**Kick-off memo: floor cleaning robot**

Our customers run shops, clinics and offices with hard floors and too few night staff. They need an autonomous floor cleaning robot that sweeps, vacuums and mops in one pass. We plan 500 a year.

**Size and mass**
- At most 760 mm long, 550 mm wide and 660 mm high.
- At most 70 kg dry, so that two people can load it into a van.
- It must turn round in a passage 900 mm wide.

**Work**
- Mops a lane at least 350 mm wide, at 0.5 m/s.
- Carries 15 litres of water and holds at least 1 litre of dry dirt.
- Dirt taken up with the used water must not go back on the floor.
- The mop must not grow germs between runs.
- Climbs and holds on a ramp of 1 in 12 with its water full.

**Power**
- Nine hours on a charge, at a rated 120 W, from a 38.4 V pack.
- It backs onto our existing dock. The dock's two sprung pins stand 125 mm above the floor and 80 mm apart, and give 10 A. The robot arrives within 10 mm sideways.

**People**
- It stops ahead of stairs, and stops when its front touches something, before it pushes.
- Staff read and start it standing up.
- They fill it, empty it and clean its brush and mop without tools.

**Surroundings**
- Indoors, on wet floors with mild cleaner.

**Our shop**
- We are a sheet-metal fabricator and assemble by hand.
- We can't take on injection moulds for pieces over 250 mm.

**Design reasoning**

## What a full robot asks of its wheels

I allow 59 kg dry. With 15 litres that is 74 kg, or 726 N. A ramp of 1 in 12 pulls back with 60 N. The mop drags about 40 N × 0.7 = 28 N and the castors about 15 N. Together that is 103 N, or 103 × 0.07 / 2 = 3.6 N m at each 140 mm wheel.

## Choices that shape the layout

| Question | Chosen | Rejected, and why |
|---|---|---|
| Place of the drive axle | 75 mm ahead of the middle. In a half turn the tail corner sweeps 479 and the nose corner 311: 790 of the 900 passage | 80 mm ahead of the tail: 604 + 258 = 862, which leaves 38 for steering error |
| Wheel mounting | Sprung arms with 15 mm of droop | Fixed: at a ramp's foot the front and rear castors carry, and the wheels hang 150/12 × 396/546 = 9 mm clear |
| Mop | Sponge roller, wetted and wrung as it turns | Flat pad: carries its dirt to the end of the run |
| Water | One tank of about 17.8 litres in two rooms, with a filtered overflow | Two full 15-litre rooms: on the same plan, the tank grows about 155 mm and the robot passes 660 |
| Hood | 3 mm ABS, 3.2 kg/m² | 1 mm steel: 7.9 kg/m², and a nose curved both ways |

Side brushes, roller brush and mop follow one another from nose to tail. The battery lies low between the wheels. A deck at 247 mm parts the electrics from the tank and dust canister.

## Grip, and the drives

Each wheel spring is squeezed 51 mm at 2.6 N/mm, which gives 133 N. It stands 135 mm from the pivot and the axle 100, so 180 N reaches the tyre. With about 30 N of wheel and arm that makes 210 N. At the ramp's foot, 9 mm down, about 168 N is left. Each wheel's thrust of 52 N, 101 mm below the arm's pivot and 98 ahead of it, takes off another 52 × 101 / 98 = 54, so climbing needs a grip of 52/114 = 0.46.

| Axis | Needs | Has |
|---|---|---|
| Drive wheel | 3.6 N m | 5 N m, peak 12; brake 6 |
| Sponge | 40 × 0.7 × 0.035 = 1.0 N m, plus wringing | 1.1 N m rated, on a 1.5 N m motor at 110 rpm; to be tested |
| Roller brush | to be tested | 0.2 N m at 1,100 rpm |
| Side brush | to be tested | 0.18 N m at 200 rpm |

The wheels are hub motors with their own bearings. Spring-applied brakes hold 2 × 6 / 0.07 = 171 N without power, against the ramp's 60 N.

## Dirt and water

The side brushes reach 392 mm across and feed a 259 mm roller. A 2.3 kPa fan draws the dirt up a 32 mm duct into a cup that holds about 1.2 litres beside its filter.

The sponge is 386 wide and 70 across. It rides in a drawer whose roof lies on a front rail and floats in a rear one, so the drawer's weight presses the sponge down. A 16 mm steel roll bites 4.5 mm into it and wrings it over a tray. A second pump returns that water to the tank's dirty room. The only way back to the clean room is through the overflow's filter. A 16 W UV-C lamp shines on the sponge; opening the hood, taking off the mop's door or pulling the drawer's plug cuts it. Without the door's switch, which a magnet on the door holds closed, it would shine out over the drawer's front into someone's eyes.

## Seeing and touching

The lidar looks out of a 49 mm slot. The wedge behind it leaves about 274 degrees. The bumper slides 6 mm on two rods and breaks a light beam after 2. Five downward sensors watch for stairs.

The screen's middle is 527 mm up, on a face 47 degrees from level, for a standing reader.

## A hood that staff will lean on

Two 45 N gas struts carry the hood once it is about 20 degrees open (an estimate). At 99 degrees they are also its stop, only 35.4 mm from the hinge line. A 50 N push at 0.6 m, with the hood's own weight, pulls about 500 N on each. A 3 mm S355 leaf therefore joins hinge and strut foot directly, and spares the 1.5 to 2 mm body.

## What 500 a year allows

| Pieces | Material | Process | What it asks of the shape |
|---|---|---|---|
| Hood, bumper, skirts, liner | ABS, 2.5 to 3 mm | vacuum forming, routing | draft and round edges |
| Chassis, deck, body, brackets | S235, S355 and DC01 steel, mostly 1.5 to 3 mm | laser, brake, welding, powder coat | one thickness a piece; loose holes where welds scatter |
| Mop drawer | stainless 304, 1.5 and 2 mm | laser, brake, welding | flat cheeks |
| Tank | HDPE, 4 mm | rotational moulding | large radii; threaded necks made apart and welded on |
| Fan housing, cup, lid; caps | ABS; PP | injection moulding | 1 degree of draft; cap threads cut on the lathe |
| Guides, rails, bearing blocks | acetal | sawing, milling | plain sections |
| Wheel arms; posts | aluminium 6061 | milling; turning | open slot for the axle |
| Shafts, wringer, bumper rods | stainless 303 | turning | bar sizes |
| Roller cores | aluminium 6063 | one extrusion, sawn | same section for brush and sponge |

Motors, pumps, fan, battery, sensors, screen, castors, struts and latches are bought, as the start key will be.

## Wires and hoses past moving parts

The wheel cables hang from clips under the deck and drop to the arms. The hood's loom passes the hinge in a loop. The drawer's lead and return hose end in a push-on plug and elbow behind its door.

## Building and servicing

The welded chassis takes rails, brushes, castors and wheels, then bumper and electrics. Six posts carry the deck with fan, lidar and canister. The body is lowered over it; tank, hood, skirts and drawer follow.

The tank lifts out by its handle, and self-closing valves shut. The cup is latched. The mop's door pulls off with its two pegs, and a finger bolt frees the drawer. Two thumb screws free the sponge, and two more the roller brush, whose bristles bend under the skirt's edge.

## Against the brief

- **Size:** met: 688 × 500 × 600 mm, from the bumper strip to the trailing rear castors; the middle castors, turned outward, make it 524 wide.
- **Mass:** 59 kg dry by estimate; to be weighed. It has no lifting grips, so it needs straps under the chassis. These can slip and drop it, so the chassis must get four fixed grips, worked out for 70 kg; their places, clear of side brushes, castors and drawer, are still to be found.
- **900 mm passage:** met at 790, if the robot first moves toward one wall.
- **Lane:** met, 386 mm.
- **Speed:** met; 68 rpm gives 0.5 m/s.
- **Ramp:** torque and brakes met; grip of 0.46 on wet tile to be tested, with stiffer wheel springs if it slips. At the foot the sponge would have to drop 7.6 mm and can drop 4.3, so a strip stays unmopped until the rear rail lets the drawer's roof sink 8 × 7.6 / 4.3 = 14 mm.
- **15 litres:** met, with both rooms filled. Only about 5.3 litres are fresh water; beyond that the robot reuses settled, filtered water. That is the price of one compact tank; whether the customer will pay it must be asked, and no answer is in yet.
- **Dry dirt:** the cup has room for about 1.2 litres, but 1 litre covers its filter; the suction left at that fill is to be tested.
- **Used water, germs:** with both rooms filled, dissolved dirt passes the filter and goes back: missed, unless the clean room alone is filled, which carries only about 7 of the 15 litres. Filter and lamp to be tested.
- **Nine hours at 120 W:** missed. 38.4 V × 25 Ah = 960 Wh lasts 8 hours. Nine need a mean of 107 W, with fan and brushes turned down. With every load at its rating I expect little over four. The pack must grow to 30 Ah: 38.4 × 30 / 120 = 9.6 hours when new. Whether the robot cleans well on a mean of 120 W, and how soon age takes the spare 6%, is to be tested. That adds about 1.8 kg, and its room is to be worked out.
- **Dock:** met; the contacts' flats reach 13 mm each side of the pins' line.
- **Stairs:** the nose sensor leads the front castor by 83 mm. With 10 ms lost, stopping from 0.5 m/s takes 119 N, a grip of at most 0.28; to be tested on wet tile. Backing, the tail sensors lead the rear castors by only 36 mm: from 0.5 m/s that takes 298 N, a grip of over 0.7, so a lower backing speed must be worked out.
- **Touch:** missed above the bumper. Near obstacles the robot slows to 0.1 m/s. The switch then takes 2 mm, 10 ms of delay 1, and the brakes 74 × 0.1² / (2 × 171) = 2.2 mm: about 5 of the 6, where 0.15 m/s would take about 8. Such braking needs a grip of at most 171/420 = 0.41, to be tested on wet tile. Glass that lidar and camera miss is struck at 0.5 m/s: 2 + 5 + 54 = 61 mm against 6, missed, so it needs a sensor for glass or a deeper bumper. Above 247 mm no switch feels a touch, so a pressure-sensitive edge must cross the hood's front, clear of the lidar's slot and the camera's pane, and stop the wheels; its give, and touches above or below it, are to be worked out.
- **Standing use:** reading is to be tested. Touching the screen, 527 mm up, takes a stoop, so a wireless start key must come with the robot and hang at hand height beside the dock. It isn't in the model yet, so starting a run upright is still missed. The computer is to heed the key only while the lidar places the robot at its dock, so that it can't start the brushes out of sight on someone's hand. A restart after the stop button still takes a stoop to the screen, which the customer has yet to be asked about.
- **No tools:** met for water, dirt and mop. The brush's thumb screws lie over 100 mm in from the left skirt, behind its 52 mm gap, so reaching them is to be tested. A new battery means parting hoses and cables, undoing six screws and lifting the deck with all that it carries, which I accept for a rare job.
- **Wet floors, mild cleaner:** not shown. The mop drawer is stainless and the chassis powder-coated, but the hub, side brush and mop motors have no stated sealing; it must be specified, then tested.
- **Moulds:** met; the largest injection-moulded piece, the canister lid, is about 190 mm long.

## Not yet fit to lift or bump into

The model that follows has no grips, no front edge, no glass sensor or deeper bumper, no start key and no larger pack, and the sums keep its 59 kg. All five hold up its release: the first three guard people, and the brief asks for the upright start and the pack.

design.py (build123d, millimetres) builds the pieces and their assembly, and ends with product, the parts list, where each made piece names the folder of its shop programs. Its other words: bodies: what moves as one, the first standing still; joins: how the copies of a body hold; joints: a tree, each at 0 in the pose drawn; stops: copies that meet at the end of a range; loops: pins that close a linkage; couples: gears, screws, belts and cables; rolls: how it runs on the floor; springs: their two ends; cables: drawn only; order: each copy with the way it comes from, and how far; show: about six seconds of the product at work; along: threaded on before the wire is fixed; carries: the load of its use; yearly: how many are made in a year; spec: the ratings, loads, sizes and flows of such a product; drives: what moves each axis; tools: tool points with their payload. Part 1 of 5:

FILE: design.py
"""Commercial floor cleaning robot"Snail" floor cleaning robot. x runs to its left, y to its tail, z up from the floor."""

import math
import re
from functools import cache

from build123d import *


UP, DOWN, LEFT, RIGHT, FORE, AFT = (0, 0, 1), (0, 0, -1), (1, 0, 0), (-1, 0, 0), (0, -1, 0), (0, 1, 0)
SIDES = (1, -1)  # left, right
STAND, HANG = (Align.CENTER, Align.CENTER, Align.MIN), (Align.CENTER, Align.CENTER, Align.MAX)
CLEAR = {3: 3.4, 4: 4.5, 5: 5.5, 6: 6.6, 8: 8.4, 10: 10.5, 12: 12.5, 16: 16.5}  # clearance holes
CLINCH_HOLE, WELD_NUT_HOLE = {4: 5.4, 5: 6.4}, {3: 4.5, 4: 6}  # for self-clinching nuts and DIN 929 nuts
PILOT, LOOSE_HOLE = 3.3, 6.2  # for 4.2 tapping screws in plastic; a hole that takes up the scatter of welded and bonded pieces
FAR = 400  # reaches past every piece

# Plans: half width, nose, tail, radius of the front corners, radius of the rear corners
HALF, NOSE, TAIL, ROOF, NOSE_R = 250, -347, 337, 600, 480
HOOD_PLAN = (246, -328, 331, 60, 28)
CROWN_PLAN = (232, -318, 321, 54, 22)
LINER_PLAN = (238.5, -322, 323, 56, 22)
BODY_PLAN = (239, -322, 323, 52, 14)
DECK_PLAN, DECK_NOSE_PLAN = (235.5, -326, 319, 52, 12), (228, -326, 0, 46, 12)
BUMPER_PLAN = (HALF, NOSE + 2, -180, 56, 20)
CHASSIS_PLAN = (232, -325, 330, 48, 14)

# Hood
COVER_T, HOOD_DRAFT = 3, 1.25
HOOD_FRONT_Z, HOOD_REAR_Z, SHOULDER_Z = 344, 451, 582
HOOD_RIM = [(-FAR, HOOD_FRONT_Z), (-122, HOOD_FRONT_Z, 70), (-8, HOOD_REAR_Z, 95), (FAR, HOOD_REAR_Z)]
FACE_KNEE, FACE_LEAN, SHOULDER_KNEE, SHOULDER_LEAN = -196, 47, -184, 50
SCREEN_DOWN, GLASS, DISPLAY = 100, (182, 110, 2), (166, 98, 14)  # down the face from its knee; 7 inch panel
WINDOW, WINDOW_R = (DISPLAY[0] + 4, DISPLAY[1] + 3), 4
GRILLE_X, GRILLE_DOWN, GRILLE_D, GRILLE_HOLE, GRILLE_PITCH = 126, 106, 46, 2, 3.8
EYE_Z, EYE_D = 443, 17
LINER_T, LINER_FRONT_Z, LINER_Z, LINER_TOP = 2.5, 374, 489, 556
LINER_FLANGE = [(-FAR, LINER_FRONT_Z), (-192, LINER_FRONT_Z, 15), (-50, LINER_Z, 15), (FAR, LINER_Z)]
RECESS_HALF, RECESS_Y, LINER_DRAFT = 194, (-207, 256), 3
HATCH, HATCH_Y = (70, 36), 287
NOSE_RIB, NOSE_RIB_X = (14, 10), 13  # long and high
HOOD_BLOCK, HOOD_BLOCK_HOLE = (45, 30, 25), 37  # bonded inside the hood
HOOD_SIDE_BLOCKS, HOOD_REAR_BLOCK_X, HOOD_NOSE_BLOCK_TURN = (-22, 180, 284), 90, 22
HINGE_Y, HINGE_Z, HOOD_OPEN = 319, 444, 99
RAIL_X, RAIL_T, LEAF_X = 214, 3, 210.5
LEAF_SCREWS = [(190, 395), (190, 418)]
STRUT_FOOT, STRUT_TOP = (112, 282), (215, 474)
STRUT_TUBE, STRUT_END, STRUT_RISE, BALL_D = 180, 16, 10, 10

# Dark body
BODY_T, REAR_T, BRACKET_T = 1.5, 2, 2
BODY_LOW, BODY_FRONT_Z, BODY_SIDE_Z, BODY_REAR_Z, REAR_HALF = 150, 362, 456, 449, 223
DECK_Z, DECK_T, SLOT_TOP, SLOT_END = 247, 2.5, 296, -12
WEDGE_HALF, WEDGE_Y = 45, -234
PANE_HALF, PANE_TOP, PANE_T, VISOR_Z, VISOR_Y = 43, 346, 3, 359, -262
PAD_X, PAD_Y = 28, -285
LIGHT_LINE, LIGHT_W, LIGHT_T = [(-92, 363), (-5, 444.5, 88), (250, 444.5)], 9, 1
LIGHT_WINDOW, LIGHT_WEB, LIGHT_WEB_YS, LED_W, LED_T = 5, 4, range(-50, 250, 50), 10, 1.5  # behind the diffuser
LUG_X, LUG_YS = 221, (45, 275)
STOP_AT, SWITCH_AT = (120, 350), (-120, 350)  # on the rear wall
SERVICE_Z, SERVICE_OPENING, SERVICE_PANEL, SERVICE_SCREWS = 208, (380, 68), (420, 84), [(200, 186), (200, 230)]

# Bumper and skirts
SKIRT_LOW, SKIRT_REAR_Z, SKIRT_EDGE, SKIRT_DRAFT, SKIRT_IN = 52, 165, 7, 1.1, 239.5  # the draft lets bumper and tail leave their tools
SKIRT_LINE = [(-300, DECK_Z), (-148, DECK_Z, 60), (-44, SKIRT_REAR_Z, 85), (FAR, SKIRT_REAR_Z)]
FLANGE_DRAFT = 3
BUMPER_END, SKIRT_FRONT, DOOR_SEAM, TAIL_SEAM, SEAM = -234, -227, 51, 302, 1
STEP_Z, STEP, STRIP_TOP, STRIP_T, STRIP_END_TURN, STRIP_R = 135, 2, 92, 2, 71, 15
BUMPER_TRAVEL, GUIDE_X, GUIDE_Z, GUIDE_Y, BAR_Y = 6, 65, 152, (-290, -210), -312  # the rods lie at half the height of the bumper
GUIDE_W, GUIDE_H, GUIDE_RISE, GUIDE_SCREWS = 32, 33, 22, [(-10, 12), (10, 68)]
BEAM_Y, STOOL_W, STOOL_Z = -201, 48, GUIDE_Z - GUIDE_RISE
BAR_HALF, BAR_H = 120, 20
SKIRT_BLOCK, SKIRT_BLOCK_HOLE, PEG_Z, PEG_THREAD = (32, 24, 30), 23, 18, 10
DOOR_LUG_X, PEG_HOLE = -211, 10
LEFT_BLOCKS, RIGHT_BLOCKS, DOOR_BLOCKS, TAIL_BLOCK_X = (-195, 25, 289), (-195, 25), (88, 289), 100
DOOR_SWITCH_X, DOOR_SWITCH_Z = -221, 92  # on the tunnel's front wall, 3 behind the magnet on the door's front block
CONTACT_X, CONTACT_Z = 40, 125

# Chassis
FLOOR_Z, PLATE_T = 70, 3
FLOOR_TOP, DECK_UNDER = FLOOR_Z + PLATE_T, DECK_Z - DECK_T
TUNNEL_Y, TUNNEL_Z = (116, 271), 146
SHELF = TUNNEL_Z + PLATE_T
PAN_Z, PAN_HALF, PAN_Y, PAN_R = 30, 185, (-300, -205), 25
POST_D, POSTS = 16, [(30, -219), (-30, -219), (165, 96), (-181, 84), (140, 298), (-140, 298)]

# Running gear
AXLE_Y, WHEEL_D, TYRE_W, DISC_D, TRACK = -80, 140, 26, 128, 412
AXLE_Z = WHEEL_D / 2
AXLE_D, AXLE_FLATS = 15, 12
PIVOT_Y, PIVOT_Z, ARM_X, ARM_W, ARM_SEAT, ARM_NOSE = 20, 92, 168, 20, 118, -140
CAP_PITCH, CAP_T, BUSH_D, FORK_GAP = 16, 10, 16, 26.4
SPRING_Y, SPRING_FITTED, SPRING_FREE, SPRING_D, SPRING_WIRE = -115, 66, 117, 25, 2.5  # 210 N on a tyre, and 140 N at full droop
BUMP_SPRING_D, BUMP_SPRING_WIRE, BUMP_SPRING_FREE = 16, 1, 36
BUFFER_H, DROOP_Y, ARM_RANGE = 25, -132, (-8.6, 6.4)  # the wheel drops 15; the foot of a 1 in 12 ramp takes 9
BRIDGE_X, BRIDGE_SCREWS = 147, [(136, SPRING_Y - 13), (136, SPRING_Y + 13)]
CASTOR_D, CASTOR_TRAIL = 50, 18
CASTORS = [(219, 64), (-219, 64), (171, 298), (-171, 298), (0, -248)]

# Sweeping gear
SIDE_BRUSH_X, SIDE_BRUSH_Y, SIDE_BRUSH_R = 128, -252, 68  # a symmetric pair
HUB_D, HUB_Z, HUB_H, TUFTS, TUFT_D, TUFT_Z, TUFT_ROOT, HUB_SCREW_Z = 34, 10, 16, 8, 4, 12, 9, 4.5
GEAR_OFF, GEAR_RING = 7, 31
BRUSH_Y, BRUSH_D, BRUSH_HALF, BRUSH_BOX_HALF, BRUSH_BOX_W, BRUSH_BOX_LOW, BRUSH_END_T = 24, 62, 129.6, 130, 76, 10, 5  # it slides out between the left wheel and castor
BRUSH_Z, CHANNEL_HALF = BRUSH_D / 2, BRUSH_BOX_HALF - PLATE_T
BRUSH_END_HALF, BRUSH_END_SCREWS = 51, [(-43, 48), (43, 48)]
THROAT_H, THROAT, AIR_Y = 12, [(CHANNEL_HALF, 72), (14, 104), (-14, 104), (-CHANNEL_HALF, 72)], 86
CORE_D, CORE_HEX, CORE_SLOT, SHAFT_HEX, JOURNAL_D, SHAFT_FLAT = 24, 8.2, (3.6, 5.6, 5), 8, 7.96, 3  # the slot: mouth, root and depth; the flat from the axis
BALL_BEARING = (8, 16, 5, 18, 1.1)  # F688-2RS: bore, outside, width, and its flange across and thick
SEAT_IN_STEEL, SEAT_IN_ACETAL = BALL_BEARING[1] - 0.01, BALL_BEARING[1] - 0.06  # it is pressed in
BEARING_PITCH, BRUSH_PULLEY_X, BRUSH_MOTOR_X = 37, -148, -143
PULLEY_TEETH, BELT_PITCH, BELT_W, PULLEY_HUB, PULLEY_L = 30, 3, 9, 7.5, 20.2  # HTD 3M
BRUSH_SPAN, MOP_SPAN = [(teeth - PULLEY_TEETH) * BELT_PITCH / 2 for teeth in (90, 80)]
BELT_SLACK, BELT_TAKE_UP = 5, 2  # each motor slides in so far to take its belt, and out to tension it
BRUSH_MOTOR_TURN, BRACKET_SCREWS = 41, [(-128, 94), (-104, 94)]
BRUSH_MOTOR_Y = BRUSH_Y + BRUSH_SPAN * math.sin(math.radians(BRUSH_MOTOR_TURN))
BRUSH_MOTOR_Z = BRUSH_Z + BRUSH_SPAN * math.cos(math.radians(BRUSH_MOTOR_TURN))
MOTOR_D, MOTOR_BOSS, MOTOR_RING = 36, 22, 28
HOSE_BORE, HOSE_D, HOSE_Z = 32, 37, 214

# Dust canister
CAN_Y, BASE_R, BASE_TOP, CUP_R, CUP_Z, CUP_TOP, LID_TOP, WALL = -108, 73, 347, 70, 350.5, 472, 496, 2.5
BASE_EARS, BASE_EAR_R, FAN_SCREW_R, FAN_H = (45, 135, 235), 82, 30, 94
DUCT_R, DUCT_TOP_TURN, DUCT_LOW_TURN, LID_BOX_W = 91, -45, -28, 45
CUP_RIM = CUP_TOP - 2  # the lid's gasket fills the rest
LATCH_X, LATCH_ZS = 76, (366, 378)
LID_RIB, LID_RIB_X, LID_RIB_Y = (10, 2, 9), 67, 9  # each latch hooks on between two ribs

# Tank
TANK_HALF, TANK_Y, TANK_TOP, TANK_WALL, TANK_BAY_R, TANK_DRAFT = 150, (-74, 255), 482, 4, 84, 1
TANK_PARTING = (DECK_Z + TANK_TOP) / 2
NECK_X, NECK_Y, NECK_D, NECK_TOP, NECK_PITCH = 80, 102, 106, 500, 2
NECK_PIPE_D, NECK_BORE, MOUTH_D, NECK_SPIGOT = 110, 90, 98, 3  # PE pipe 110 x 10, SDR 11; its spigot finds the mouth
CAP_D, CAP_H, CAP_RIM, CAP_GRIPS = 115, 19, 2, 20
HANDLE_D, HANDLE_SPAN, HANDLE_RISE, HANDLE_WALL = 22, 130, 58, 3  # fingers have 31 between the bar and the caps
VENT_Y, VENT_Z, VENT_D = -44, 461, 12  # one for each room
PARTITION_GAP, ROOM_CORNERS = 20, (16, 6)  # a double wall parts the clean room (left) from the dirty one (right); their corners at it, at foot and parting
KISS_OFF, CREST_R, CREST_FLANK, FLANK_R = 5, 3, 20, 20  # the web over the partition's crest, and the crest with its flanks in degrees
OVERFLOW_Y, OVERFLOW_Z, OVERFLOW_HOLE, OVERFLOW_D, OVERFLOW_BORE = 150, 438, 22, 16, 12  # each room holds 7 litres under it
OVERFLOW_X, OVERFLOW_LEG, OVERFLOW_HUB = -46, 68, 14  # its filter hangs in the dirty room, beside the mouth
VALVE_X, VALVE_THREAD, WELL_H, WELL_R, WELL_DRAFT, SEAL_T = 71, 16, 28, 26, 15, 2  # the valves lie in wells, so the tank stands on its own bottom
TANK_PLAY, TANK_GUIDE, FENCE_H, FENCE_SEAM = 0.5, (40, 34, 56, 30), 22, -80  # a guide: wide, straight, high, and its flare in degrees
FAN_COLLAR, DRAIN_AT, DRAIN_L = (134, 2, 25), (144, 100), 25

# Mop drawer
SPONGE_Y, SPONGE_D, SPONGE_W = 200, 70, 386
SPONGE_Z = SPONGE_D / 2
WRINGER_D, WRINGER_BITE, WRINGER_TURN = 16, 4.5, 25
WRINGER_Y = SPONGE_Y - (SPONGE_Z + WRINGER_D / 2 - WRINGER_BITE) * math.cos(math.radians(WRINGER_TURN))
WRINGER_Z = SPONGE_Z + (SPONGE_Z + WRINGER_D / 2 - WRINGER_BITE) * math.sin(math.radians(WRINGER_TURN))
CHEEK_X, MOP_T, END_T, END_FLOOR = 194, 2, 26, 5
END_X = CHEEK_X + MOP_T
MOP_REAR = 252  # clear of the rear castors, which swing forward to 254.5
END_OUTLINE = [(122, 66, 3), (122, 12, 3), (134, 4, 6), (226, 4, 30), (242, 20, 6), (MOP_REAR, 20, 3), (MOP_REAR, 66, 3)]
END_SCREWS = [(148, 31), (246, 31)]
MOP_ROOF_Z, TRAY_Y, TRAY_Z, GUARD_Y = 80, (127.5, 161), 7, 240
MOP_MOTOR_TURN = 12
MOP_MOTOR_Y = SPONGE_Y + MOP_SPAN * math.sin(math.radians(MOP_MOTOR_TURN))
MOP_MOTOR_Z = SPONGE_Z + MOP_SPAN * math.cos(math.radians(MOP_MOTOR_TURN))
MOP_RISE, MOP_DROP = 12, 8  # the roof's front edge lies on its rail and its rear edge floats: the drawer's weight presses the sponge, which follows the floor 4 down
GUIDE_RAIL, RAIL_LIP, RAIL_BACK, RAIL_HALF, RAIL_LEAD, GUIDE_RAIL_SCREWS = (10, 43), 7, 4, 192, 50, (-105, -35, 35, 105)
RAIL_PLAY, RAIL_SCREW_Z = 0.3, 36
RAIL_ZS = MOP_ROOF_Z - RAIL_LIP - RAIL_PLAY, MOP_ROOF_Z - RAIL_LIP - MOP_DROP
HANGER_X, HANGER_SCREWS, LAMP_AT, DRIP_AT, DOCK_AT, PLUG_AT = 150, (158, 168), (171, 124), (180, 104), (147, 110), (174, 116)
LEAD_X, PLUG_LEAN = -238, 35  # the drawer's hose and lead come round the tunnel's end, behind the door
PIPE_D, PIPE_WALL, PIPE_X, PIPE_BEND, DRIP_HALF, DRIP_HOLES = 8, 1, -172, 16, 178, 12
GRIP_Y, GRIP_Z, GRIP_OUT, GRIP_D, GRIP_BEND = (168, 232), 96, 26, 6, 9
BOLT_Z, BOLT_THROW, BOLT_SCREWS = 116, 10, [(232, -8), (262, 8)]
DRAWER_OUT, DOOR_OFF = 430, 600

# Electrics: middle x, y, then length, width and height
BATTERY, BATTERY_SCREWS = (0, -98, 230, 190, 118), [(100, -200), (100, 4)]
DRIVER, COMPUTER, CONVERTER_24 = (178, 194, 90, 116, 30), (-98, 194, 84, 106, 34), (-196, 194, 56, 80, 30)
CONVERTER_12, CONTACTOR, BALLAST = (156, -186, 56, 40, 22), (-156, -186, 44, 40, 46), (0, 294, 26, 86, 22)
PUMP, PUMP_XS, FLOW_SENSOR = (0, 60, 38, 64, 40), (62, 112), (-45, 36, 40, 22, 28)
BOARD_AT, BOARD, BOARD_T, BOARD_INSET, SPACER_H = (38, 202), (150, 116), 1.6, 5, 10
BOARD_OUTS = [(-60 + 12 * k, -50) for k in range(11)]  # supply, then ten switched outputs
BOARD_INS = [(-55 + 11.5 * k, 51) for k in range(11)]  # computer, sensors, lamp interlock, and the wheel driver's enable
LIDAR_Y, LIDAR_BASE, LIDAR_Z = -282, 60, 204
DROPS = [(208, -255), (-208, -255), (0, -313), (216, 316), (-216, 316)]  # ahead of each drive wheel and of the front castor, and behind the rear castors


# ---------------------------------------------------------------- sketch and feature helpers

def at(point, way=UP, across=None):
    """The place whose z points along way."""
    return Location(Plane(point, x_dir=across, z_dir=way))


def both(points):
    """All the points, then their mirror images on the right."""
    return [(side * p[0], *p[1:]) for side in SIDES for p in points]


def on_level(points, z):
    return [(*point[:2], z) for point in points]


def polar(radius, degrees, centre=(0, 0)):
    return centre[0] + radius * math.cos(math.radians(degrees)), centre[1] + radius * math.sin(math.radians(degrees))


def slope(degrees):
    return math.tan(math.radians(degrees))


def run(points, closed=False):
    """Lines through points (u, v), with an arc at each that has a radius (u, v, r)."""
    corners, count = [Vector(*p[:2]) for p in points], len(points)
    stops = []
    for k, (point, here) in enumerate(zip(points, corners)):
        if len(point) < 3 or not point[2]:
            stops.append((here, None, here))
            continue
        back, on = (corners[k - 1] - here).normalized(), (corners[(k + 1) % count] - here).normalized()
        half = math.radians(back.get_angle(on)) / 2
        reach = point[2] / math.tan(half)
        stops.append((here + back * reach, here + (back + on).normalized() * (point[2] / math.sin(half) - point[2]), here + on * reach))
    edges = []
    for k, (start, middle, end) in enumerate(stops):
        if middle is not None:
            edges.append(Edge.make_three_point_arc(start, middle, end))
        if (closed or k < count - 1) and (stops[(k + 1) % count][0] - end).length > 1e-6:
            edges.append(Edge.make_line(end, stops[(k + 1) % count][0]))
    return edges


def filled(edges):
    face = Face(Wire(edges))
    return face if face.normal_at().Z > 0 else -face


def outline(points):
    """A closed sketch through points, rounded where they have a radius."""
    return filled(run(points, closed=True))


def beside(points, gap):
    """The same run, gap to its left."""
    corners, out = [Vector(*p[:2]) for p in points], []
    ways = [(b - a).normalized() for a, b in zip(corners, corners[1:])]
    for point, here, a, b in zip(points, corners, ways[:1] + ways, ways + ways[-1:]):
        spot = here + Vector(-a.Y - b.Y, a.X + b.X) * (gap / (1 + a.dot(b)))
        radius = point[2] - gap * math.copysign(1, a.cross(b).Z) if len(point) > 2 else 0
        out.append((spot.X, spot.Y, radius))
    return out


def folded(points, t, radius=None):
    """The section of a bent sheet: points run along one face, and the sheet lies to their left. Bends have an inside radius of t, or the one given."""
    face = [points[0]]
    for a, p, b in zip(points, points[1:], points[2:]):
        outer = (p[0] - a[0]) * (b[1] - p[1]) > (p[1] - a[1]) * (b[0] - p[0])
        face.append((*p[:2], (p[2] if len(p) > 2 else radius or t) + t * outer))
    face.append(points[-1])
    return outline(face + beside(face, t)[::-1])


def band(points, width):
    return outline(beside(points, -width / 2) + beside(points, width / 2)[::-1])


def rectangle(u0, u1, v0, v1, radius=0):
    return outline([(u0, v0, radius), (u1, v0, radius), (u1, v1, radius), (u0, v1, radius)])


def nose_turn(sizes):
    """Degrees from the nose to where its arc runs into the corner."""
    return math.degrees(math.asin((sizes[0] - sizes[3]) / (NOSE_R - sizes[3])))


def plan(sizes, inset=0):
    """A plan: an arc at the nose and four round corners."""
    half, nose, tail, corner, rear = sizes
    turn, centre = nose_turn(sizes), (0, nose + NOSE_R)
    hub = polar(NOSE_R - corner, turn - 90, centre)
    arc = [polar(corner - inset, a, hub) for a in (turn - 90, turn / 2 - 45, 0)]
    other = [(-x, y) for x, y in arc[::-1]]
    back = run([arc[-1], (half - inset, tail - inset, rear - inset), (inset - half, tail - inset, rear - inset), other[0]])
    return filled([Edge.make_three_point_arc(other[-1], (0, nose + inset), arc[0]), Edge.make_three_point_arc(*arc), *back, Edge.make_three_point_arc(*other)])


def tangent_corner(radius, start, end, centre):
    """Where the tangents to an arc's two ends meet."""
    return polar(radius / math.cos(math.radians(end - start) / 2), (start + end) / 2, centre)


def block(x0, x1, y0, y1, z0, z1, mode=Mode.ADD):
    with Locations(((x0 + x1) / 2, (y0 + y1) / 2, (z0 + z1) / 2)):
        Box(abs(x1 - x0), abs(y1 - y0), abs(z1 - z0), mode=mode)


def pegs(d, points, way, length, mode=Mode.ADD):
    with Locations(*[at(p, way) for p in points]):
        Cylinder(d / 2, length, align=STAND, mode=mode)


def holes(d, points, way, depth):
    pegs(d, points, way, depth, Mode.SUBTRACT)


def blind(d, points, way, depth):
    """Drilled holes that end in the drill's point."""
    holes(d, points, way, depth)
    with Locations(*[at(p, way) * Pos(0, 0, depth) for p in points]):
        Cone(d / 2, 0, 0.3 * d, align=STAND, mode=Mode.SUBTRACT)


def turned(points, mode=Mode.ADD):
    """Revolves the outline (radius, z) about z."""
    revolve(Plane.XZ * outline(points), Axis.Z, mode=mode)


def level(z):
    return Plane.XY.offset(z)


def lengthwise(x):
    """Sketches in y and z; extrudes to the left."""
    return Plane.YZ.offset(x)


def crosswise(y):
    """Sketches in x and z; extrudes forward."""
    return Plane.XZ.offset(-y)


def rim_of(faces):
    """The edges round a group of faces."""
    edges = [e for f in faces for e in f.edges()]
    return [e for e in edges if sum(e.is_same(other) for other in edges) == 1]


def other_hand(piece):
    with BuildPart() as part:
        add(piece)
        mirror(about=Plane.YZ, mode=Mode.REPLACE)
    return part.part


# ---------------------------------------------------------------- hood

FACE = Plane((0, FACE_KNEE, ROOF), x_dir=LEFT, z_dir=(0, -math.sin(math.radians(FACE_LEAN)), math.cos(math.radians(FACE_LEAN))))
GRILLE = [(GRILLE_PITCH * (i + j % 2 / 2), GRILLE_PITCH * j * math.sqrt(3) / 2) for j in range(-7, 8) for i in range(-7, 8)]
GRILLE = [p for p in GRILLE if math.hypot(*p) < (GRILLE_D - GRILLE_HOLE) / 2]


def hood_inset(z):
    """How far the hood's inner face lies inside its plan at height z."""
    return COVER_T + (z - HOOD_FRONT_Z) * slope(HOOD_DRAFT)


def hood_tier(sizes, top, knee, lean, blend, edge, wall, low):
    with BuildPart() as tier:
        loft([level(z) * plan(sizes, hood_inset(z) - COVER_T + wall) for z in (low, ROOF + 20)], ruled=True)
        crest = beside([(FAR, top), (knee, top, blend), (knee - 200, top - 200 * slope(lean))], wall)
        extrude(Plane.YZ * outline(crest + [(crest[-1][0], 200), (FAR, 200)]), amount=FAR, both=True, mode=Mode.INTERSECT)
        fillet(rim_of([f for f in tier.faces() if f.normal_at().Z > 0.3]), edge - wall)
    return tier.part


@cache
def hood_body(wall, low):
    """The hood as one solid, wall inside its skin: a shoulder, and the crown with the face."""
    shoulder = hood_tier(HOOD_PLAN, SHOULDER_Z, SHOULDER_KNEE, SHOULDER_LEAN, 40, 7, wall, low)
    crown = hood_tier(CROWN_PLAN, ROOF, FACE_KNEE, FACE_LEAN, 55, 7, wall, low + 5)
    with BuildPart() as body:
        add(shoulder)
        add(crown)
        fillet(new_edges(shoulder, crown, combined=body.part), 2.5 + wall)
    return body.part


def make_hood():
    with BuildPart() as hood:
        add(hood_body(0, HOOD_FRONT_Z - 4))
        add(hood_body(COVER_T, HOOD_FRONT_Z - 14), mode=Mode.SUBTRACT)
        extrude(Plane.YZ * outline(HOOD_RIM + [(FAR, 300), (-FAR, 300)]), amount=FAR, both=True, mode=Mode.SUBTRACT)
        with BuildSketch(FACE):
            with Locations((0, -SCREEN_DOWN)):
                RectangleRounded(*WINDOW, WINDOW_R)
            with Locations(*both([(GRILLE_X, -GRILLE_DOWN)])):
                with Locations(*GRILLE):
                    Circle(GRILLE_HOLE / 2)
        extrude(amount=2 * COVER_T, both=True, mode=Mode.SUBTRACT)
        holes(EYE_D, [(0, CROWN_PLAN[1] - 2, EYE_Z)], AFT, 12)
    return hood.part


@cache
def liner_body(wall):
    """What the liner is drawn over, grown by wall: the stepped flange and the recess above the tank."""
    with BuildPart() as flange:
        extrude(Plane.YZ * outline(beside(LINER_FLANGE, wall) + [(FAR, 355 - wall), (-FAR, 355 - wall)]), amount=270 + wall, both=True)
    with BuildPart() as recess:
        for z in (LINER_FRONT_Z - 10, LINER_TOP + 20):
            grow = wall - (z - LINER_FRONT_Z) * slope(LINER_DRAFT)
            with BuildSketch(level(z)):
                add(rectangle(-RECESS_HALF - grow, RECESS_HALF + grow, RECESS_Y[0] - grow, RECESS_Y[1] + grow, 8 + wall))
        loft(ruled=True)
        crest = beside([(-236, 476), (-92, LINER_TOP, 15), (FAR, LINER_TOP)], wall)
        extrude(Plane.YZ * outline(crest + [(FAR, 300), (crest[0][0], 300)]), amount=FAR, both=True, mode=Mode.INTERSECT)
        fillet(rim_of([f for f in recess.faces() if f.normal_at().Z > 0.3]), 5 + wall)
    with BuildPart() as body:
        add(flange.part)
        add(recess.part)
        fillet(new_edges(flange.part, recess.part, combined=body.part), 5 - wall)
    return body.part


def hood_block_places():
    """Each block's place: on the liner's back, its bonded end at the hood's wall and x pointing inward."""
    high, low = LINER_Z + LINER_T, LINER_FRONT_Z + LINER_T
    gap = 0.15  # bond line
    places = [Location((x, y, high), (0, 0, 90 + math.copysign(90, x))) for x, y in both([(HOOD_PLAN[0] - hood_inset(high) - gap, y) for y in HOOD_SIDE_BLOCKS])]
    places += [Location((side * HOOD_REAR_BLOCK_X, HOOD_PLAN[2] - hood_inset(high) - gap, high), (0, 0, -90)) for side in SIDES]
    for turn in (HOOD_NOSE_BLOCK_TURN, -HOOD_NOSE_BLOCK_TURN):
        places.append(Location((*polar(NOSE_R - hood_inset(low) - 2 * gap, turn - 90, (0, HOOD_PLAN[1] + NOSE_R)), low), (0, 0, turn + 90)))
    return places


LINER_SCREWS = [tuple((place * Pos(HOOD_BLOCK_HOLE, 0, -LINER_T)).position) for place in hood_block_places()]
RAIL_SCREWS = [p for p in LINER_SCREWS if p[1] > 0 and abs(p[0]) > RECESS_HALF]


def make_liner():
    with BuildPart() as liner:
        add(liner_body(LINER_T))
        add(liner_body(0), mode=Mode.SUBTRACT)
        extrude(level(LINER_FRONT_Z - 5) * plan(LINER_PLAN), amount=FAR, mode=Mode.INTERSECT)
        with BuildSketch(level(LINER_Z - 1)):
            with Locations((0, HATCH_Y)):
                RectangleRounded(*HATCH, 5)  # the loom passes here
        extrude(amount=2 * LINER_T, mode=Mode.SUBTRACT)
        holes(CLEAR[5], LINER_SCREWS, UP, LINER_T)
    return liner.part


def make_hood_block():
    length, width, height = HOOD_BLOCK
    with BuildPart() as part:
        extrude(Plane.XZ * outline([(0, 0), (length, 0), (length, height), (height * slope(HOOD_DRAFT), height)]), amount=width / 2, both=True)
        holes(PILOT, [(HOOD_BLOCK_HOLE, 0, 0)], UP, height)
    return part.part


def make_nose_rib():
    """One of a pair at the middle of the liner's front edge."""
    long, high = NOSE_RIB
    with BuildPart() as rib:
        extrude(outline([(0, 0), (long, 0), (long, -2), (3, -high, 1), (0, -high, 1)]), amount=COVER_T / 2, both=True)
    return rib.part


@cache
def make_left_hood_rail():
    """Hinge arm and strut bracket in one."""
    y, z = STRUT_TOP
    with BuildPart() as rail:
        extrude(crosswise(HINGE_Y + 10) * folded([(RAIL_X + RAIL_T, HINGE_Z - 10), (RAIL_X + RAIL_T, LINER_Z), (193, LINER_Z)], RAIL_T), amount=200)
        web = [(165, LINER_Z), (165, z - 4, 4), (y - 20, z - 14, 8), (HINGE_Y - 30, z - 14, 12), (HINGE_Y - 10, HINGE_Z - 7, 7), (HINGE_Y + 7, HINGE_Z - 7, 7), (HINGE_Y + 7, HINGE_Z + 5, 7), (HINGE_Y - 9, z + 2, 6), (HINGE_Y - 9, LINER_Z)]
        extrude(Plane.YZ * outline(web), amount=FAR, mode=Mode.INTERSECT)
        holes(CLEAR[8], [(RAIL_X, y, z)], LEFT, RAIL_T)
        holes(5, [(RAIL_X, HINGE_Y, HINGE_Z)], LEFT, RAIL_T)
        holes(CLEAR[4], [p for p in RAIL_SCREWS if p[0] > 0], DOWN, RAIL_T)
    return rail.part


def make_right_hood_rail():
    return other_hand(make_left_hood_rail())


@cache
def make_left_hinge_leaf():
    """Its long arm reaches to the strut's foot, so that the pull of the open stop stays out of the body's thin walls."""
    wall, low, high = BODY_PLAN[2] - REAR_T, 383, 429
    front = wall - 24
    eye = [(*polar(34, turn, STRUT_FOOT), 20) for turn in (165, 265)]
    with BuildPart() as leaf:
        extrude(level(low) * folded([(LEAF_X + PLATE_T, front), (LEAF_X + PLATE_T, wall), (178, wall)], PLATE_T), amount=high - low)
        arm = [(front, low), (front, high), (wall - 9, high), (wall - 9, high + 3), (HINGE_Y + 7, HINGE_Z - 5, 7), (HINGE_Y + 7, HINGE_Z + 7, 7), (HINGE_Y - 9, HINGE_Z + 7, 7), (front, high + 9), *eye]
        extrude(lengthwise(LEAF_X) * outline(arm), amount=PLATE_T)
        holes(6.1, [(LEAF_X, HINGE_Y, HINGE_Z)], LEFT, PLATE_T)
        holes(8.1, [(LEAF_X, *STRUT_FOOT)], LEFT, PLATE_T)
        holes(CLINCH_HOLE[5], [(x, wall, z) for x, z in LEAF_SCREWS], FORE, PLATE_T)
    return leaf.part


def make_right_hinge_leaf():
    return other_hand(make_left_hinge_leaf())


# ---------------------------------------------------------------- dark body

BODY_IN = BODY_PLAN[0] - BODY_T
PANE_Y = BODY_PLAN[1] + NOSE_R - math.sqrt(NOSE_R**2 - PANE_HALF**2)
CAMERA_Y = PANE_Y + PANE_T + 1
CAMERA_SCREWS = both([(28, CAMERA_Y + 11, SLOT_TOP)])
WEDGE = [(BODY_IN, SLOT_END - 1), (WEDGE_HALF, WEDGE_Y), (-WEDGE_HALF, WEDGE_Y), (-BODY_IN, SLOT_END - 1)]


@cache
def make_left_side():
    """From the camera pane round the nose and along the side to the rear wall."""
    half, nose, tail, corner, rear = BODY_PLAN
    first, turn, centre = math.degrees(math.asin(PANE_HALF / NOSE_R)) - 90, nose_turn(BODY_PLAN) - 90, (0, nose + NOSE_R)
    line = [(PANE_HALF, PANE_Y), (*tangent_corner(NOSE_R, first, turn, centre), NOSE_R - 15),
            (*tangent_corner(corner, turn, 0, polar(NOSE_R - corner, turn, centre)), corner - BODY_T), (half, tail, rear - BODY_T), (REAR_HALF, tail)]
    profile = [(-FAR, SLOT_TOP), (SLOT_END, SLOT_TOP), (SLOT_END, DECK_Z), (SKIRT_FRONT + 5, DECK_Z), (SKIRT_FRONT + 5, DECK_Z - 18, 4), (-152, DECK_Z - 18, 20), (-52, BODY_LOW, 20), (FAR, BODY_LOW),
               (FAR, BODY_REAR_Z), (295, BODY_REAR_Z, 5), (280, BODY_SIDE_Z, 5), (-62, BODY_SIDE_Z, 70), (-199, BODY_FRONT_Z, 70), (-FAR, BODY_FRONT_Z)]
    with BuildPart() as side:
        extrude(level(BODY_LOW - 1) * folded(line, BODY_T), amount=FAR)
        extrude(Plane.YZ * outline(profile), amount=FAR, mode=Mode.INTERSECT)
        with BuildSketch(Plane.YZ):
            add(band(LIGHT_LINE, LIGHT_WINDOW))
            add(rectangle(LIGHT_LINE[0][0] + 6, LIGHT_LINE[-1][0] - LIGHT_WEB, 0, ROOF), mode=Mode.INTERSECT)
            with Locations(*[(y, 0) for y in LIGHT_WEB_YS]):
                Rectangle(LIGHT_WEB, 2 * ROOF, mode=Mode.SUBTRACT)
        extrude(amount=FAR, mode=Mode.SUBTRACT)
    return side.part


def make_right_side():
    return other_hand(make_left_side())


def make_rear_wall():
    notch = [(REAR_HALF, BODY_LOW), (REAR_HALF, HINGE_Z - 14), (200, HINGE_Z - 14, 3), (200, BODY_REAR_Z, 3)]
    with BuildPart() as wall:
        with BuildSketch(crosswise(BODY_PLAN[2])):
            add(outline(notch + [(-p[0], *p[1:]) for p in notch[::-1]]))
            with Locations((0, SERVICE_Z)):
                RectangleRounded(*SERVICE_OPENING, 6, mode=Mode.SUBTRACT)
        extrude(amount=REAR_T)
        for d, points in ((16.2, [STOP_AT]), (20.2, [SWITCH_AT]), (CLEAR[5], both(LEAF_SCREWS)), (CLINCH_HOLE[4], both(SERVICE_SCREWS))):
            holes(d, [(x, BODY_PLAN[2], z) for x, z in points], FORE, REAR_T)
    return wall.part


def make_service_panel():
    """The board, the computer and the driver come out behind it."""
    with BuildPart() as panel:
        with BuildSketch(crosswise(BODY_PLAN[2] + BODY_T)):
            with Locations((0, SERVICE_Z)):
                RectangleRounded(*SERVICE_PANEL, 5)
                with GridLocations(80, 14, 3, 4):
                    SlotOverall(64, 5, mode=Mode.SUBTRACT)  # the fan's air leaves here
            with Locations(*both(SERVICE_SCREWS)):
                Circle(CLEAR[4] / 2, mode=Mode.SUBTRACT)
        extrude(amount=BODY_T)
    return panel.part


def make_slot_wall():
    """The wedge behind the lidar."""
    with BuildPart() as wall:
        extrude(level(DECK_Z) * folded([(-BODY_IN, SLOT_END + 24), *WEDGE[::-1], (BODY_IN, SLOT_END + 24)], BODY_T, 3), amount=SLOT_TOP - DECK_Z)
    return wall.part


def make_slot_ceiling():
    with BuildPart() as ceiling:
        with BuildSketch(level(SLOT_TOP)):
            add(plan(BODY_PLAN, BODY_T))
            add(outline([(FAR, FAR), (FAR, SLOT_END), (BODY_IN - 3, SLOT_END), (WEDGE_HALF - 1, WEDGE_Y + 3, 3), (1 - WEDGE_HALF, WEDGE_Y + 3, 3), (3 - BODY_IN, SLOT_END), (-FAR, SLOT_END), (-FAR, FAR)]), mode=Mode.SUBTRACT)
            add(rectangle(-PANE_HALF, PANE_HALF, -FAR, PANE_Y + PANE_T), mode=Mode.SUBTRACT)
        extrude(amount=BODY_T)
        holes(CLEAR[3], CAMERA_SCREWS, UP, BODY_T)
    return ceiling.part


def make_visor():
    """Covers the depth camera, backs the pane and carries the hood's pads and switch."""
    low, half = SLOT_TOP + BODY_T, PANE_HALF - 0.5
    with BuildPart() as visor:
        extrude(crosswise(VISOR_Y) * folded([(half, low), (half, VISOR_Z), (-half, VISOR_Z), (-half, low)], BRACKET_T), amount=VISOR_Y - PANE_Y - PANE_T)
        holes(CLEAR[4], both([(PAD_X, PAD_Y, VISOR_Z)]), DOWN, BRACKET_T)
    return visor.part


def make_body_lug():
    with BuildPart() as lug:
        extrude(Plane.XZ * folded([(-8, 0), (BODY_IN - LUG_X, 0), (BODY_IN - LUG_X, 28)], BRACKET_T), amount=16, both=True)
        holes(LOOSE_HOLE, [(0, 0, 0)], UP, BRACKET_T)
    return lug.part


def make_nose_strip():
    """Carries the dark band on over the pane."""
    with BuildPart() as strip:
        extrude(crosswise(PANE_Y) * rectangle(0.2 - PANE_HALF, PANE_HALF - 0.2, PANE_TOP, BODY_FRONT_Z), amount=-BODY_T)
    return strip.part


def make_camera_pane():
    with BuildPart() as pane:
        Box(2 * PANE_HALF - 0.8, PANE_TOP - SLOT_TOP - 0.4, PANE_T, align=(Align.CENTER, Align.MIN, Align.MAX))
    return pane.part


def make_light_diffuser():
    with BuildPart() as diffuser:
        with BuildSketch():
            add(band(LIGHT_LINE, LIGHT_W))
        extrude(amount=LIGHT_T)
    return diffuser.part


# ---------------------------------------------------------------- bumper and skirts

def skirt_inset(z):
    return (z - SKIRT_LOW) * slope(SKIRT_DRAFT)


@cache
def bumper_body(wall):
    """Stands proud below the step."""
    with BuildPart() as body:
        rows = ((SKIRT_LOW - 8 - wall, 0), (STEP_Z - 4, 0), (STEP_Z + 4, STEP), (DECK_Z - wall, STEP))
        loft([Pos(0, back, z) * plan(BUMPER_PLAN, wall + skirt_inset(z)) for z, back in rows], ruled=True)
        fillet(body.faces().sort_by(Axis.Z)[-1].edges(), SKIRT_EDGE - wall)
    return body.part


BUMPER_MOUTH = (SKIRT_IN - 1, DECK_PLAN[1] - BUMPER_TRAVEL - 1, FAR, 52, 20)


def make_bumper():
    with BuildPart() as bumper:
        add(bumper_body(0))
        add(bumper_body(COVER_T), mode=Mode.SUBTRACT)
        block(-FAR, FAR, -FAR, BUMPER_END, SKIRT_LOW, FAR, Mode.INTERSECT)
        extrude(level(DECK_Z - 10) * plan(BUMPER_MOUTH), amount=20, mode=Mode.SUBTRACT)
    return bumper.part


STRIP_Z, STRIP_TAPE, BOND_LINE = (SKIRT_LOW + STRIP_TOP) / 2, 0.33, 0.05  # the strip is stuck on with tape


def make_bumper_strip():
    half, nose, _, corner, _ = BUMPER_PLAN
    turn, centre = nose_turn(BUMPER_PLAN) - 90, (0, nose + NOSE_R)
    hub, last, sunk = polar(NOSE_R - corner, turn, centre), STRIP_END_TURN - 90, skirt_inset(STRIP_Z) - STRIP_TAPE
    arc, corner = NOSE_R - sunk, corner - sunk
    end = polar(2, last + 90, polar(corner, last, hub))
    left = [end, (*tangent_corner(corner, turn, last, hub), corner)]
    line = left + [(*tangent_corner(arc - 2, -180 - turn, turn, centre), arc)] + [(-p[0], *p[1:]) for p in left[::-1]]
    with BuildPart() as strip:
        extrude(level(SKIRT_LOW) * folded(line, STRIP_T), amount=STRIP_TOP - SKIRT_LOW)
        square = last - math.degrees(STRIP_R / 3 / corner)
        for side in SIDES:  # both ends are rounded at the top
            x, y = polar(1, square + 90)
            with BuildSketch(Plane((side * end[0], end[1], STRIP_TOP), x_dir=(side * x, y, 0), z_dir=(side * y, -x, 0))):
                add(outline([(3, side * 3), (3, -side * 2 * STRIP_R), (0.2, -side * 2 * STRIP_R), (0.2, side * 0.01, STRIP_R), (-2 * STRIP_R, side * 0.01), (-2 * STRIP_R, side * 3)]))
            extrude(amount=8, both=True, mode=Mode.SUBTRACT)
    return strip.part


@cache
def skirt_body(wall):
    """A side skirt before it is cut to length: flat, with its top edge turned in to the dark body."""
    with BuildPart() as body:
        for x in (SKIRT_IN - 4 - wall, HALF - wall):
            grow = (SKIRT_IN - x) * slope(FLANGE_DRAFT) - wall
            edge = beside(SKIRT_LINE, grow)
            front, rear = (SKIRT_LINE[0][0] - grow, edge[0][1]), (FAR + grow, edge[-1][1])
            with BuildSketch(lengthwise(x)):
                add(outline([front, *edge[1:-1], rear, (rear[0], 20 - grow), (front[0], 20 - grow)]))
        loft(ruled=True)
        fillet([e for e in body.faces().sort_by(Axis.X)[-1].edges() if e.bounding_box().min.Z > 100], SKIRT_EDGE - wall)
    return body.part


def skirt_panel(front, rear):
    with BuildPart() as panel:
        add(skirt_body(0))
        add(skirt_body(COVER_T), mode=Mode.SUBTRACT)
        block(SKIRT_IN, FAR, front, rear, SKIRT_LOW, FAR, Mode.INTERSECT)
    return panel.part


def make_left_skirt():
    return skirt_panel(SKIRT_FRONT, TAIL_SEAM)


def make_right_skirt():
    return other_hand(skirt_panel(SKIRT_FRONT, DOOR_SEAM))


def make_mop_door():
    return other_hand(skirt_panel(DOOR_SEAM + SEAM, TAIL_SEAM))


@cache
def tail_body(wall):
    with BuildPart() as body:
        for z in (SKIRT_LOW - 8 - wall, SKIRT_REAR_Z - wall):
            inset = wall + skirt_inset(z)
            with BuildSketch(level(z)):
                add(rectangle(inset - HALF, HALF - inset, 230 + inset, TAIL - inset, 20 - inset))
        loft(ruled=True)
        fillet(body.faces().sort_by(Axis.Z)[-1].edges(), SKIRT_EDGE - wall)
    return body.part


TAIL_MOUTH = (-SKIRT_IN, SKIRT_IN, 200, BODY_PLAN[2] + 0.5, BODY_PLAN[4] + 0.5)


def make_tail_skirt():
    with BuildPart() as skirt:
        add(tail_body(0))
        add(tail_body(COVER_T), mode=Mode.SUBTRACT)
        block(-FAR, FAR, TAIL_SEAM + SEAM, FAR, SKIRT_LOW, FAR, Mode.INTERSECT)
        extrude(level(SKIRT_REAR_Z - 10) * rectangle(*TAIL_MOUTH), amount=20, mode=Mode.SUBTRACT)
        holes(CLEAR[6], both([(CONTACT_X, TAIL, CONTACT_Z)]), FORE, 2 * COVER_T)
    return skirt.part


def make_skirt_block():
    """Bonded inside a skirt; stands on the chassis and takes a screw from below."""
    with BuildPart() as part:
        Box(*SKIRT_BLOCK, align=(Align.MIN, Align.CENTER, Align.MIN))
        holes(PILOT, [(SKIRT_BLOCK_HOLE, 0, 0)], UP, SKIRT_BLOCK[2])
    return part.part


def make_door_block():
    with BuildPart() as part:
        Box(*SKIRT_BLOCK, align=(Align.MIN, Align.CENTER, Align.MIN))
        holes(4, [(SKIRT_BLOCK[0], 0, PEG_Z)], RIGHT, PEG_THREAD + 2)
        blind(3.3, [(SKIRT_BLOCK[0], 0, PEG_Z)], RIGHT, PEG_THREAD + 3.4)
    return part.part


def make_door_lug():
    """The door's peg snaps into its grommet."""
    with BuildPart() as lug:
        extrude(Plane.XZ * folded([(0, PEG_Z + 11), (0, 0), (18, 0)], BRACKET_T), amount=11, both=True)
        holes(PEG_HOLE, [(0, 0, PEG_Z)], LEFT, BRACKET_T)
    return lug.part


def side_block_place(side, y):
    return Location((side * (HALF - COVER_T - 0.1), y, FLOOR_TOP), (0, 0, 90 + side * 90))


SKIRT_BLOCKS = [side_block_place(1, y) for y in LEFT_BLOCKS] + [side_block_place(-1, y) for y in RIGHT_BLOCKS]
SKIRT_BLOCKS += [Location((side * TAIL_BLOCK_X, TAIL - COVER_T - skirt_inset(FLOOR_TOP + SKIRT_BLOCK[2]), FLOOR_TOP), (0, 0, -90)) for side in SIDES]
SKIRT_SCREWS = [tuple((place * Pos(SKIRT_BLOCK_HOLE, 0, -PLATE_T)).position) for place in SKIRT_BLOCKS]
ROD_THREAD = 14

def bar_outline():
    arc = NOSE_R - COVER_T - skirt_inset(GUIDE_Z + BAR_H / 2) - BOND_LINE  # the bumper's inner face at the bar's top edge
    with BuildSketch() as sketch:
        with Locations((0, BUMPER_PLAN[1] + STEP + NOSE_R)):
            Circle(arc)
        add(rectangle(-BAR_HALF, BAR_HALF, -FAR, BAR_Y), mode=Mode.INTERSECT)
        fillet(sketch.vertices(), 3)
    return sketch.sketch.face()


def make_bumper_bar():
    """Bonded along the bumper's arc, it spreads a knock; both rods' threads are drilled in one jig, so they run parallel."""
    with BuildPart() as bar:
        extrude(level(GUIDE_Z) * bar_outline(), amount=BAR_H / 2, both=True)
        holes(6, RODS, FORE, ROD_THREAD + 2)
        blind(5, RODS, FORE, ROD_THREAD + 4)
    return bar.part


RODS = both([(GUIDE_X, BAR_Y, GUIDE_Z)])
ROD_SHOULDER, ROD_GROOVE, ROD_END = GUIDE_Y[0] - BUMPER_TRAVEL - BAR_Y, GUIDE_Y[1] - BAR_Y, BEAM_Y - 2 - BAR_Y
GUIDE_WAY, ROD_D, ROD_COLLAR, BEAM_EAR = (10, 8.2), 7.94, 12, 15  # the way: wide and high


def make_bumper_rod():
    """Its shoulder ends the stroke, an E-clip holds it out, and its tip breaks the light beam after 2 mm."""
    r, collar = ROD_D / 2, ROD_COLLAR / 2
    with BuildPart() as rod:
        turned([(0, -ROD_THREAD), (2.3, -ROD_THREAD), (3, 0.7 - ROD_THREAD), (3, -2), (2.3, -2), (2.3, 0), (collar, 0), (collar, ROD_SHOULDER), (r, ROD_SHOULDER),
                (r, ROD_GROOVE - 0.05), (3, ROD_GROOVE - 0.05), (3, ROD_GROOVE + 0.7), (r, ROD_GROOVE + 0.7), (r, ROD_END - 0.5), (r - 0.5, ROD_END), (0, ROD_END)])
    return rod.part


def make_bumper_guide():
    """The way is wider than the rod: a knock on a corner swings the bumper 1.5 degrees and trips one beam, where round bores would jam."""
    length = GUIDE_Y[1] - GUIDE_Y[0]
    with BuildPart() as guide:
        Box(GUIDE_W, length, GUIDE_H, align=(Align.CENTER, Align.MIN, Align.MIN))
        with Locations((0, length / 2, GUIDE_RISE)):
            Box(GUIDE_WAY[0], length, GUIDE_WAY[1], mode=Mode.SUBTRACT)
        holes(CLEAR[4], [(x, y, 0) for x, y in GUIDE_SCREWS], UP, GUIDE_H)
    return guide.part


def make_guide_stool():
    """Lifts a guide and its beam switch to the height of the rods."""
    half, beam = STOOL_W / 2, BEAM_Y - GUIDE_Y[0]
    with BuildPart() as stool:
        extrude(crosswise(beam + 5) * folded([(half, FLOOR_TOP), (half, STOOL_Z), (-half, STOOL_Z), (-half, FLOOR_TOP)], BRACKET_T), amount=beam + 5)
        holes(CLINCH_HOLE[4], [(x, y, STOOL_Z) for x, y in GUIDE_SCREWS], DOWN, BRACKET_T)
        holes(3, both([(BEAM_EAR, beam, STOOL_Z)]), DOWN, BRACKET_T)
    return stool.part


def coil(outer, wire, length):
    with BuildPart() as spring:
        Cylinder(outer / 2, length, align=STAND)
        Cylinder(outer / 2 - wire, length, align=STAND, mode=Mode.SUBTRACT)
    return spring.part


def make_bumper_spring():
    return coil(BUMP_SPRING_D, BUMP_SPRING_WIRE, GUIDE_Y[0] - BAR_Y)


CONTACT_D, CONTACT_H, CONTACT_STUD = 28, 2.5, 16


def make_charge_contact():
    with BuildPart() as contact:
        turned([(0, CONTACT_H), (CONTACT_D / 2 - 1, CONTACT_H), (CONTACT_D / 2, CONTACT_H - 1), (CONTACT_D / 2, 0), (2.3, 0), (2.3, -2), (3, -2), (3, 0.7 - CONTACT_STUD), (2.3, -CONTACT_STUD), (0, -CONTACT_STUD)])
    return contact.part


# ---------------------------------------------------------------- chassis and deck

def flange_screws(unit, z):
    """The two screws of a bought box, in its flanges."""
    x, y, _, length, _ = unit
    return [(x, y + side * (length / 2 + 6), z) for side in SIDES]


PUMPS = [(x, *PUMP[1:]) for x in PUMP_XS]
FLOOR_UNITS, SHELF_UNITS = [CONVERTER_12, CONTACTOR, FLOW_SENSOR, *PUMPS], [DRIVER, COMPUTER, CONVERTER_24]
BALLAST_SCREWS = [(BALLAST[0] + side * (BALLAST[3] / 2 + 6), BALLAST[1], FLOOR_TOP) for side in SIDES]
UNIT_SCREWS = [p for unit in FLOOR_UNITS for p in flange_screws(unit, FLOOR_TOP)] + BALLAST_SCREWS + [p for unit in SHELF_UNITS for p in flange_screws(unit, SHELF)]
BOARD_HOLES = [(sx * (BOARD[0] / 2 - BOARD_INSET), sy * (BOARD[1] / 2 - BOARD_INSET)) for sx in SIDES for sy in SIDES]
SPACERS = [(BOARD_AT[0] + x, BOARD_AT[1] + y, SHELF) for x, y in BOARD_HOLES]
GUIDE_BOLTS = [(side * GUIDE_X + x, GUIDE_Y[0] + y, STOOL_Z + GUIDE_H) for side in SIDES for x, y in GUIDE_SCREWS]
BEAM_SCREWS = [(side * GUIDE_X + x, BEAM_Y, STOOL_Z + 3) for side in SIDES for x in (-BEAM_EAR, BEAM_EAR)]
HANGER_XS = (HANGER_X - 24, -HANGER_X)
HANGER_BOLTS = [(x + 14, y, TUNNEL_Z - MOP_T) for x in HANGER_XS for y in HANGER_SCREWS]
SIDE_MOTOR_Y = SIDE_BRUSH_Y + GEAR_OFF
FEED_PORT, LAMP_PORT = (208, DRIP_AT[1]), (219, 128)
PORT_D = 13
PORTS = [(x, TUNNEL_Y[0], z) for x, z in (FEED_PORT, LAMP_PORT)]
BELT_SLOT = (BRUSH_PULLEY_X - 23, BRUSH_PULLEY_X - 4, 36, 86, 3)


def slot_for_belt(width):
    """A slot along x for a motor that is drawn with its belt tight."""
    return Pos((BELT_TAKE_UP - BELT_SLACK) / 2, 0) * SlotCenterToCenter(BELT_SLACK + BELT_TAKE_UP, width, mode=Mode.PRIVATE)


def make_chassis():
    """One plate: the floor, the tunnel for the mop drawer, and the ledge for the rear castors."""
    front, rear = TUNNEL_Y
    section = [(CHASSIS_PLAN[1] - 1, FLOOR_Z), (front, FLOOR_Z), (front, TUNNEL_Z), (rear, TUNNEL_Z), (rear, FLOOR_Z), (CHASSIS_PLAN[2] + 1, FLOOR_Z)]
    arm, tyre = ARM_X - ARM_W / 2 - 4, ARM_X + ARM_W / 2 + 3
    bay = [(FAR, AXLE_Y - 78), (tyre, AXLE_Y - 78, 4), (tyre, AXLE_Y - 32, 4), (arm, AXLE_Y - 32, 3), (arm, AXLE_Y - 8, 3), (124, AXLE_Y - 8, 6), (124, AXLE_Y + 30, 6), (arm, AXLE_Y + 30, 3), (arm, -2, 4), (FAR, -2)]
    with BuildPart() as chassis:
        extrude(Plane.YZ * folded(section, PLATE_T), amount=FAR, both=True)
        extrude(plan(CHASSIS_PLAN), amount=FAR, mode=Mode.INTERSECT)
        with BuildSketch(level(FLOOR_Z)):
            add(outline(bay))
            mirror(about=Plane.YZ)
            add(rectangle(*BELT_SLOT))
            add([Pos(point) * Rot(0, 0, 90) * slot_for_belt(CLEAR[5]) for point in BRACKET_SCREWS])
        extrude(amount=PLATE_T, mode=Mode.SUBTRACT)
        for d, points in ((42, both([(SIDE_BRUSH_X, SIDE_MOTOR_Y)])), (HOSE_BORE - 3, [(0, AIR_Y)]), (CLEAR[10], CASTORS), (CLEAR[6], POSTS + both(BRIDGE_SCREWS)), (LOOSE_HOLE, SKIRT_SCREWS),
                          (CLEAR[12], DROPS), (CLINCH_HOLE[5], both(BATTERY_SCREWS)), (PORT_D, [DRAIN_AT]), (3, [p for p in UNIT_SCREWS if p[2] < SHELF])):
            holes(d, on_level(points, FLOOR_Z), UP, PLATE_T)
        holes(3, on_level([p for p in UNIT_SCREWS if p[2] == SHELF] + HANGER_BOLTS + SPACERS, SHELF), DOWN, PLATE_T)
        holes(CLEAR[3], [(x, y, z + RAIL_SCREW_Z) for x in GUIDE_RAIL_SCREWS for y, z in zip((front - PLATE_T, rear), RAIL_ZS)], AFT, PLATE_T)
        holes(PORT_D, PORTS, FORE, PLATE_T)
        with BuildSketch(crosswise(rear)):
            with Locations((-END_X - 4, BOLT_Z + (MOP_RISE - MOP_DROP) / 2)):
                SlotCenterToCenter(MOP_RISE + MOP_DROP + 1, 6.5, rotation=90)  # the drawer's bolt shoots in here, and floats with it
        extrude(amount=-PLATE_T, mode=Mode.SUBTRACT)
    return chassis.part


SIDE_MOTOR_TURNS = (30, 150, 270)
SIDE_MOTOR_SCREWS = [(*polar(GEAR_RING / 2, a + 180, (side * SIDE_BRUSH_X, SIDE_MOTOR_Y)), PAN_Z) for side in SIDES for a in SIDE_MOTOR_TURNS]
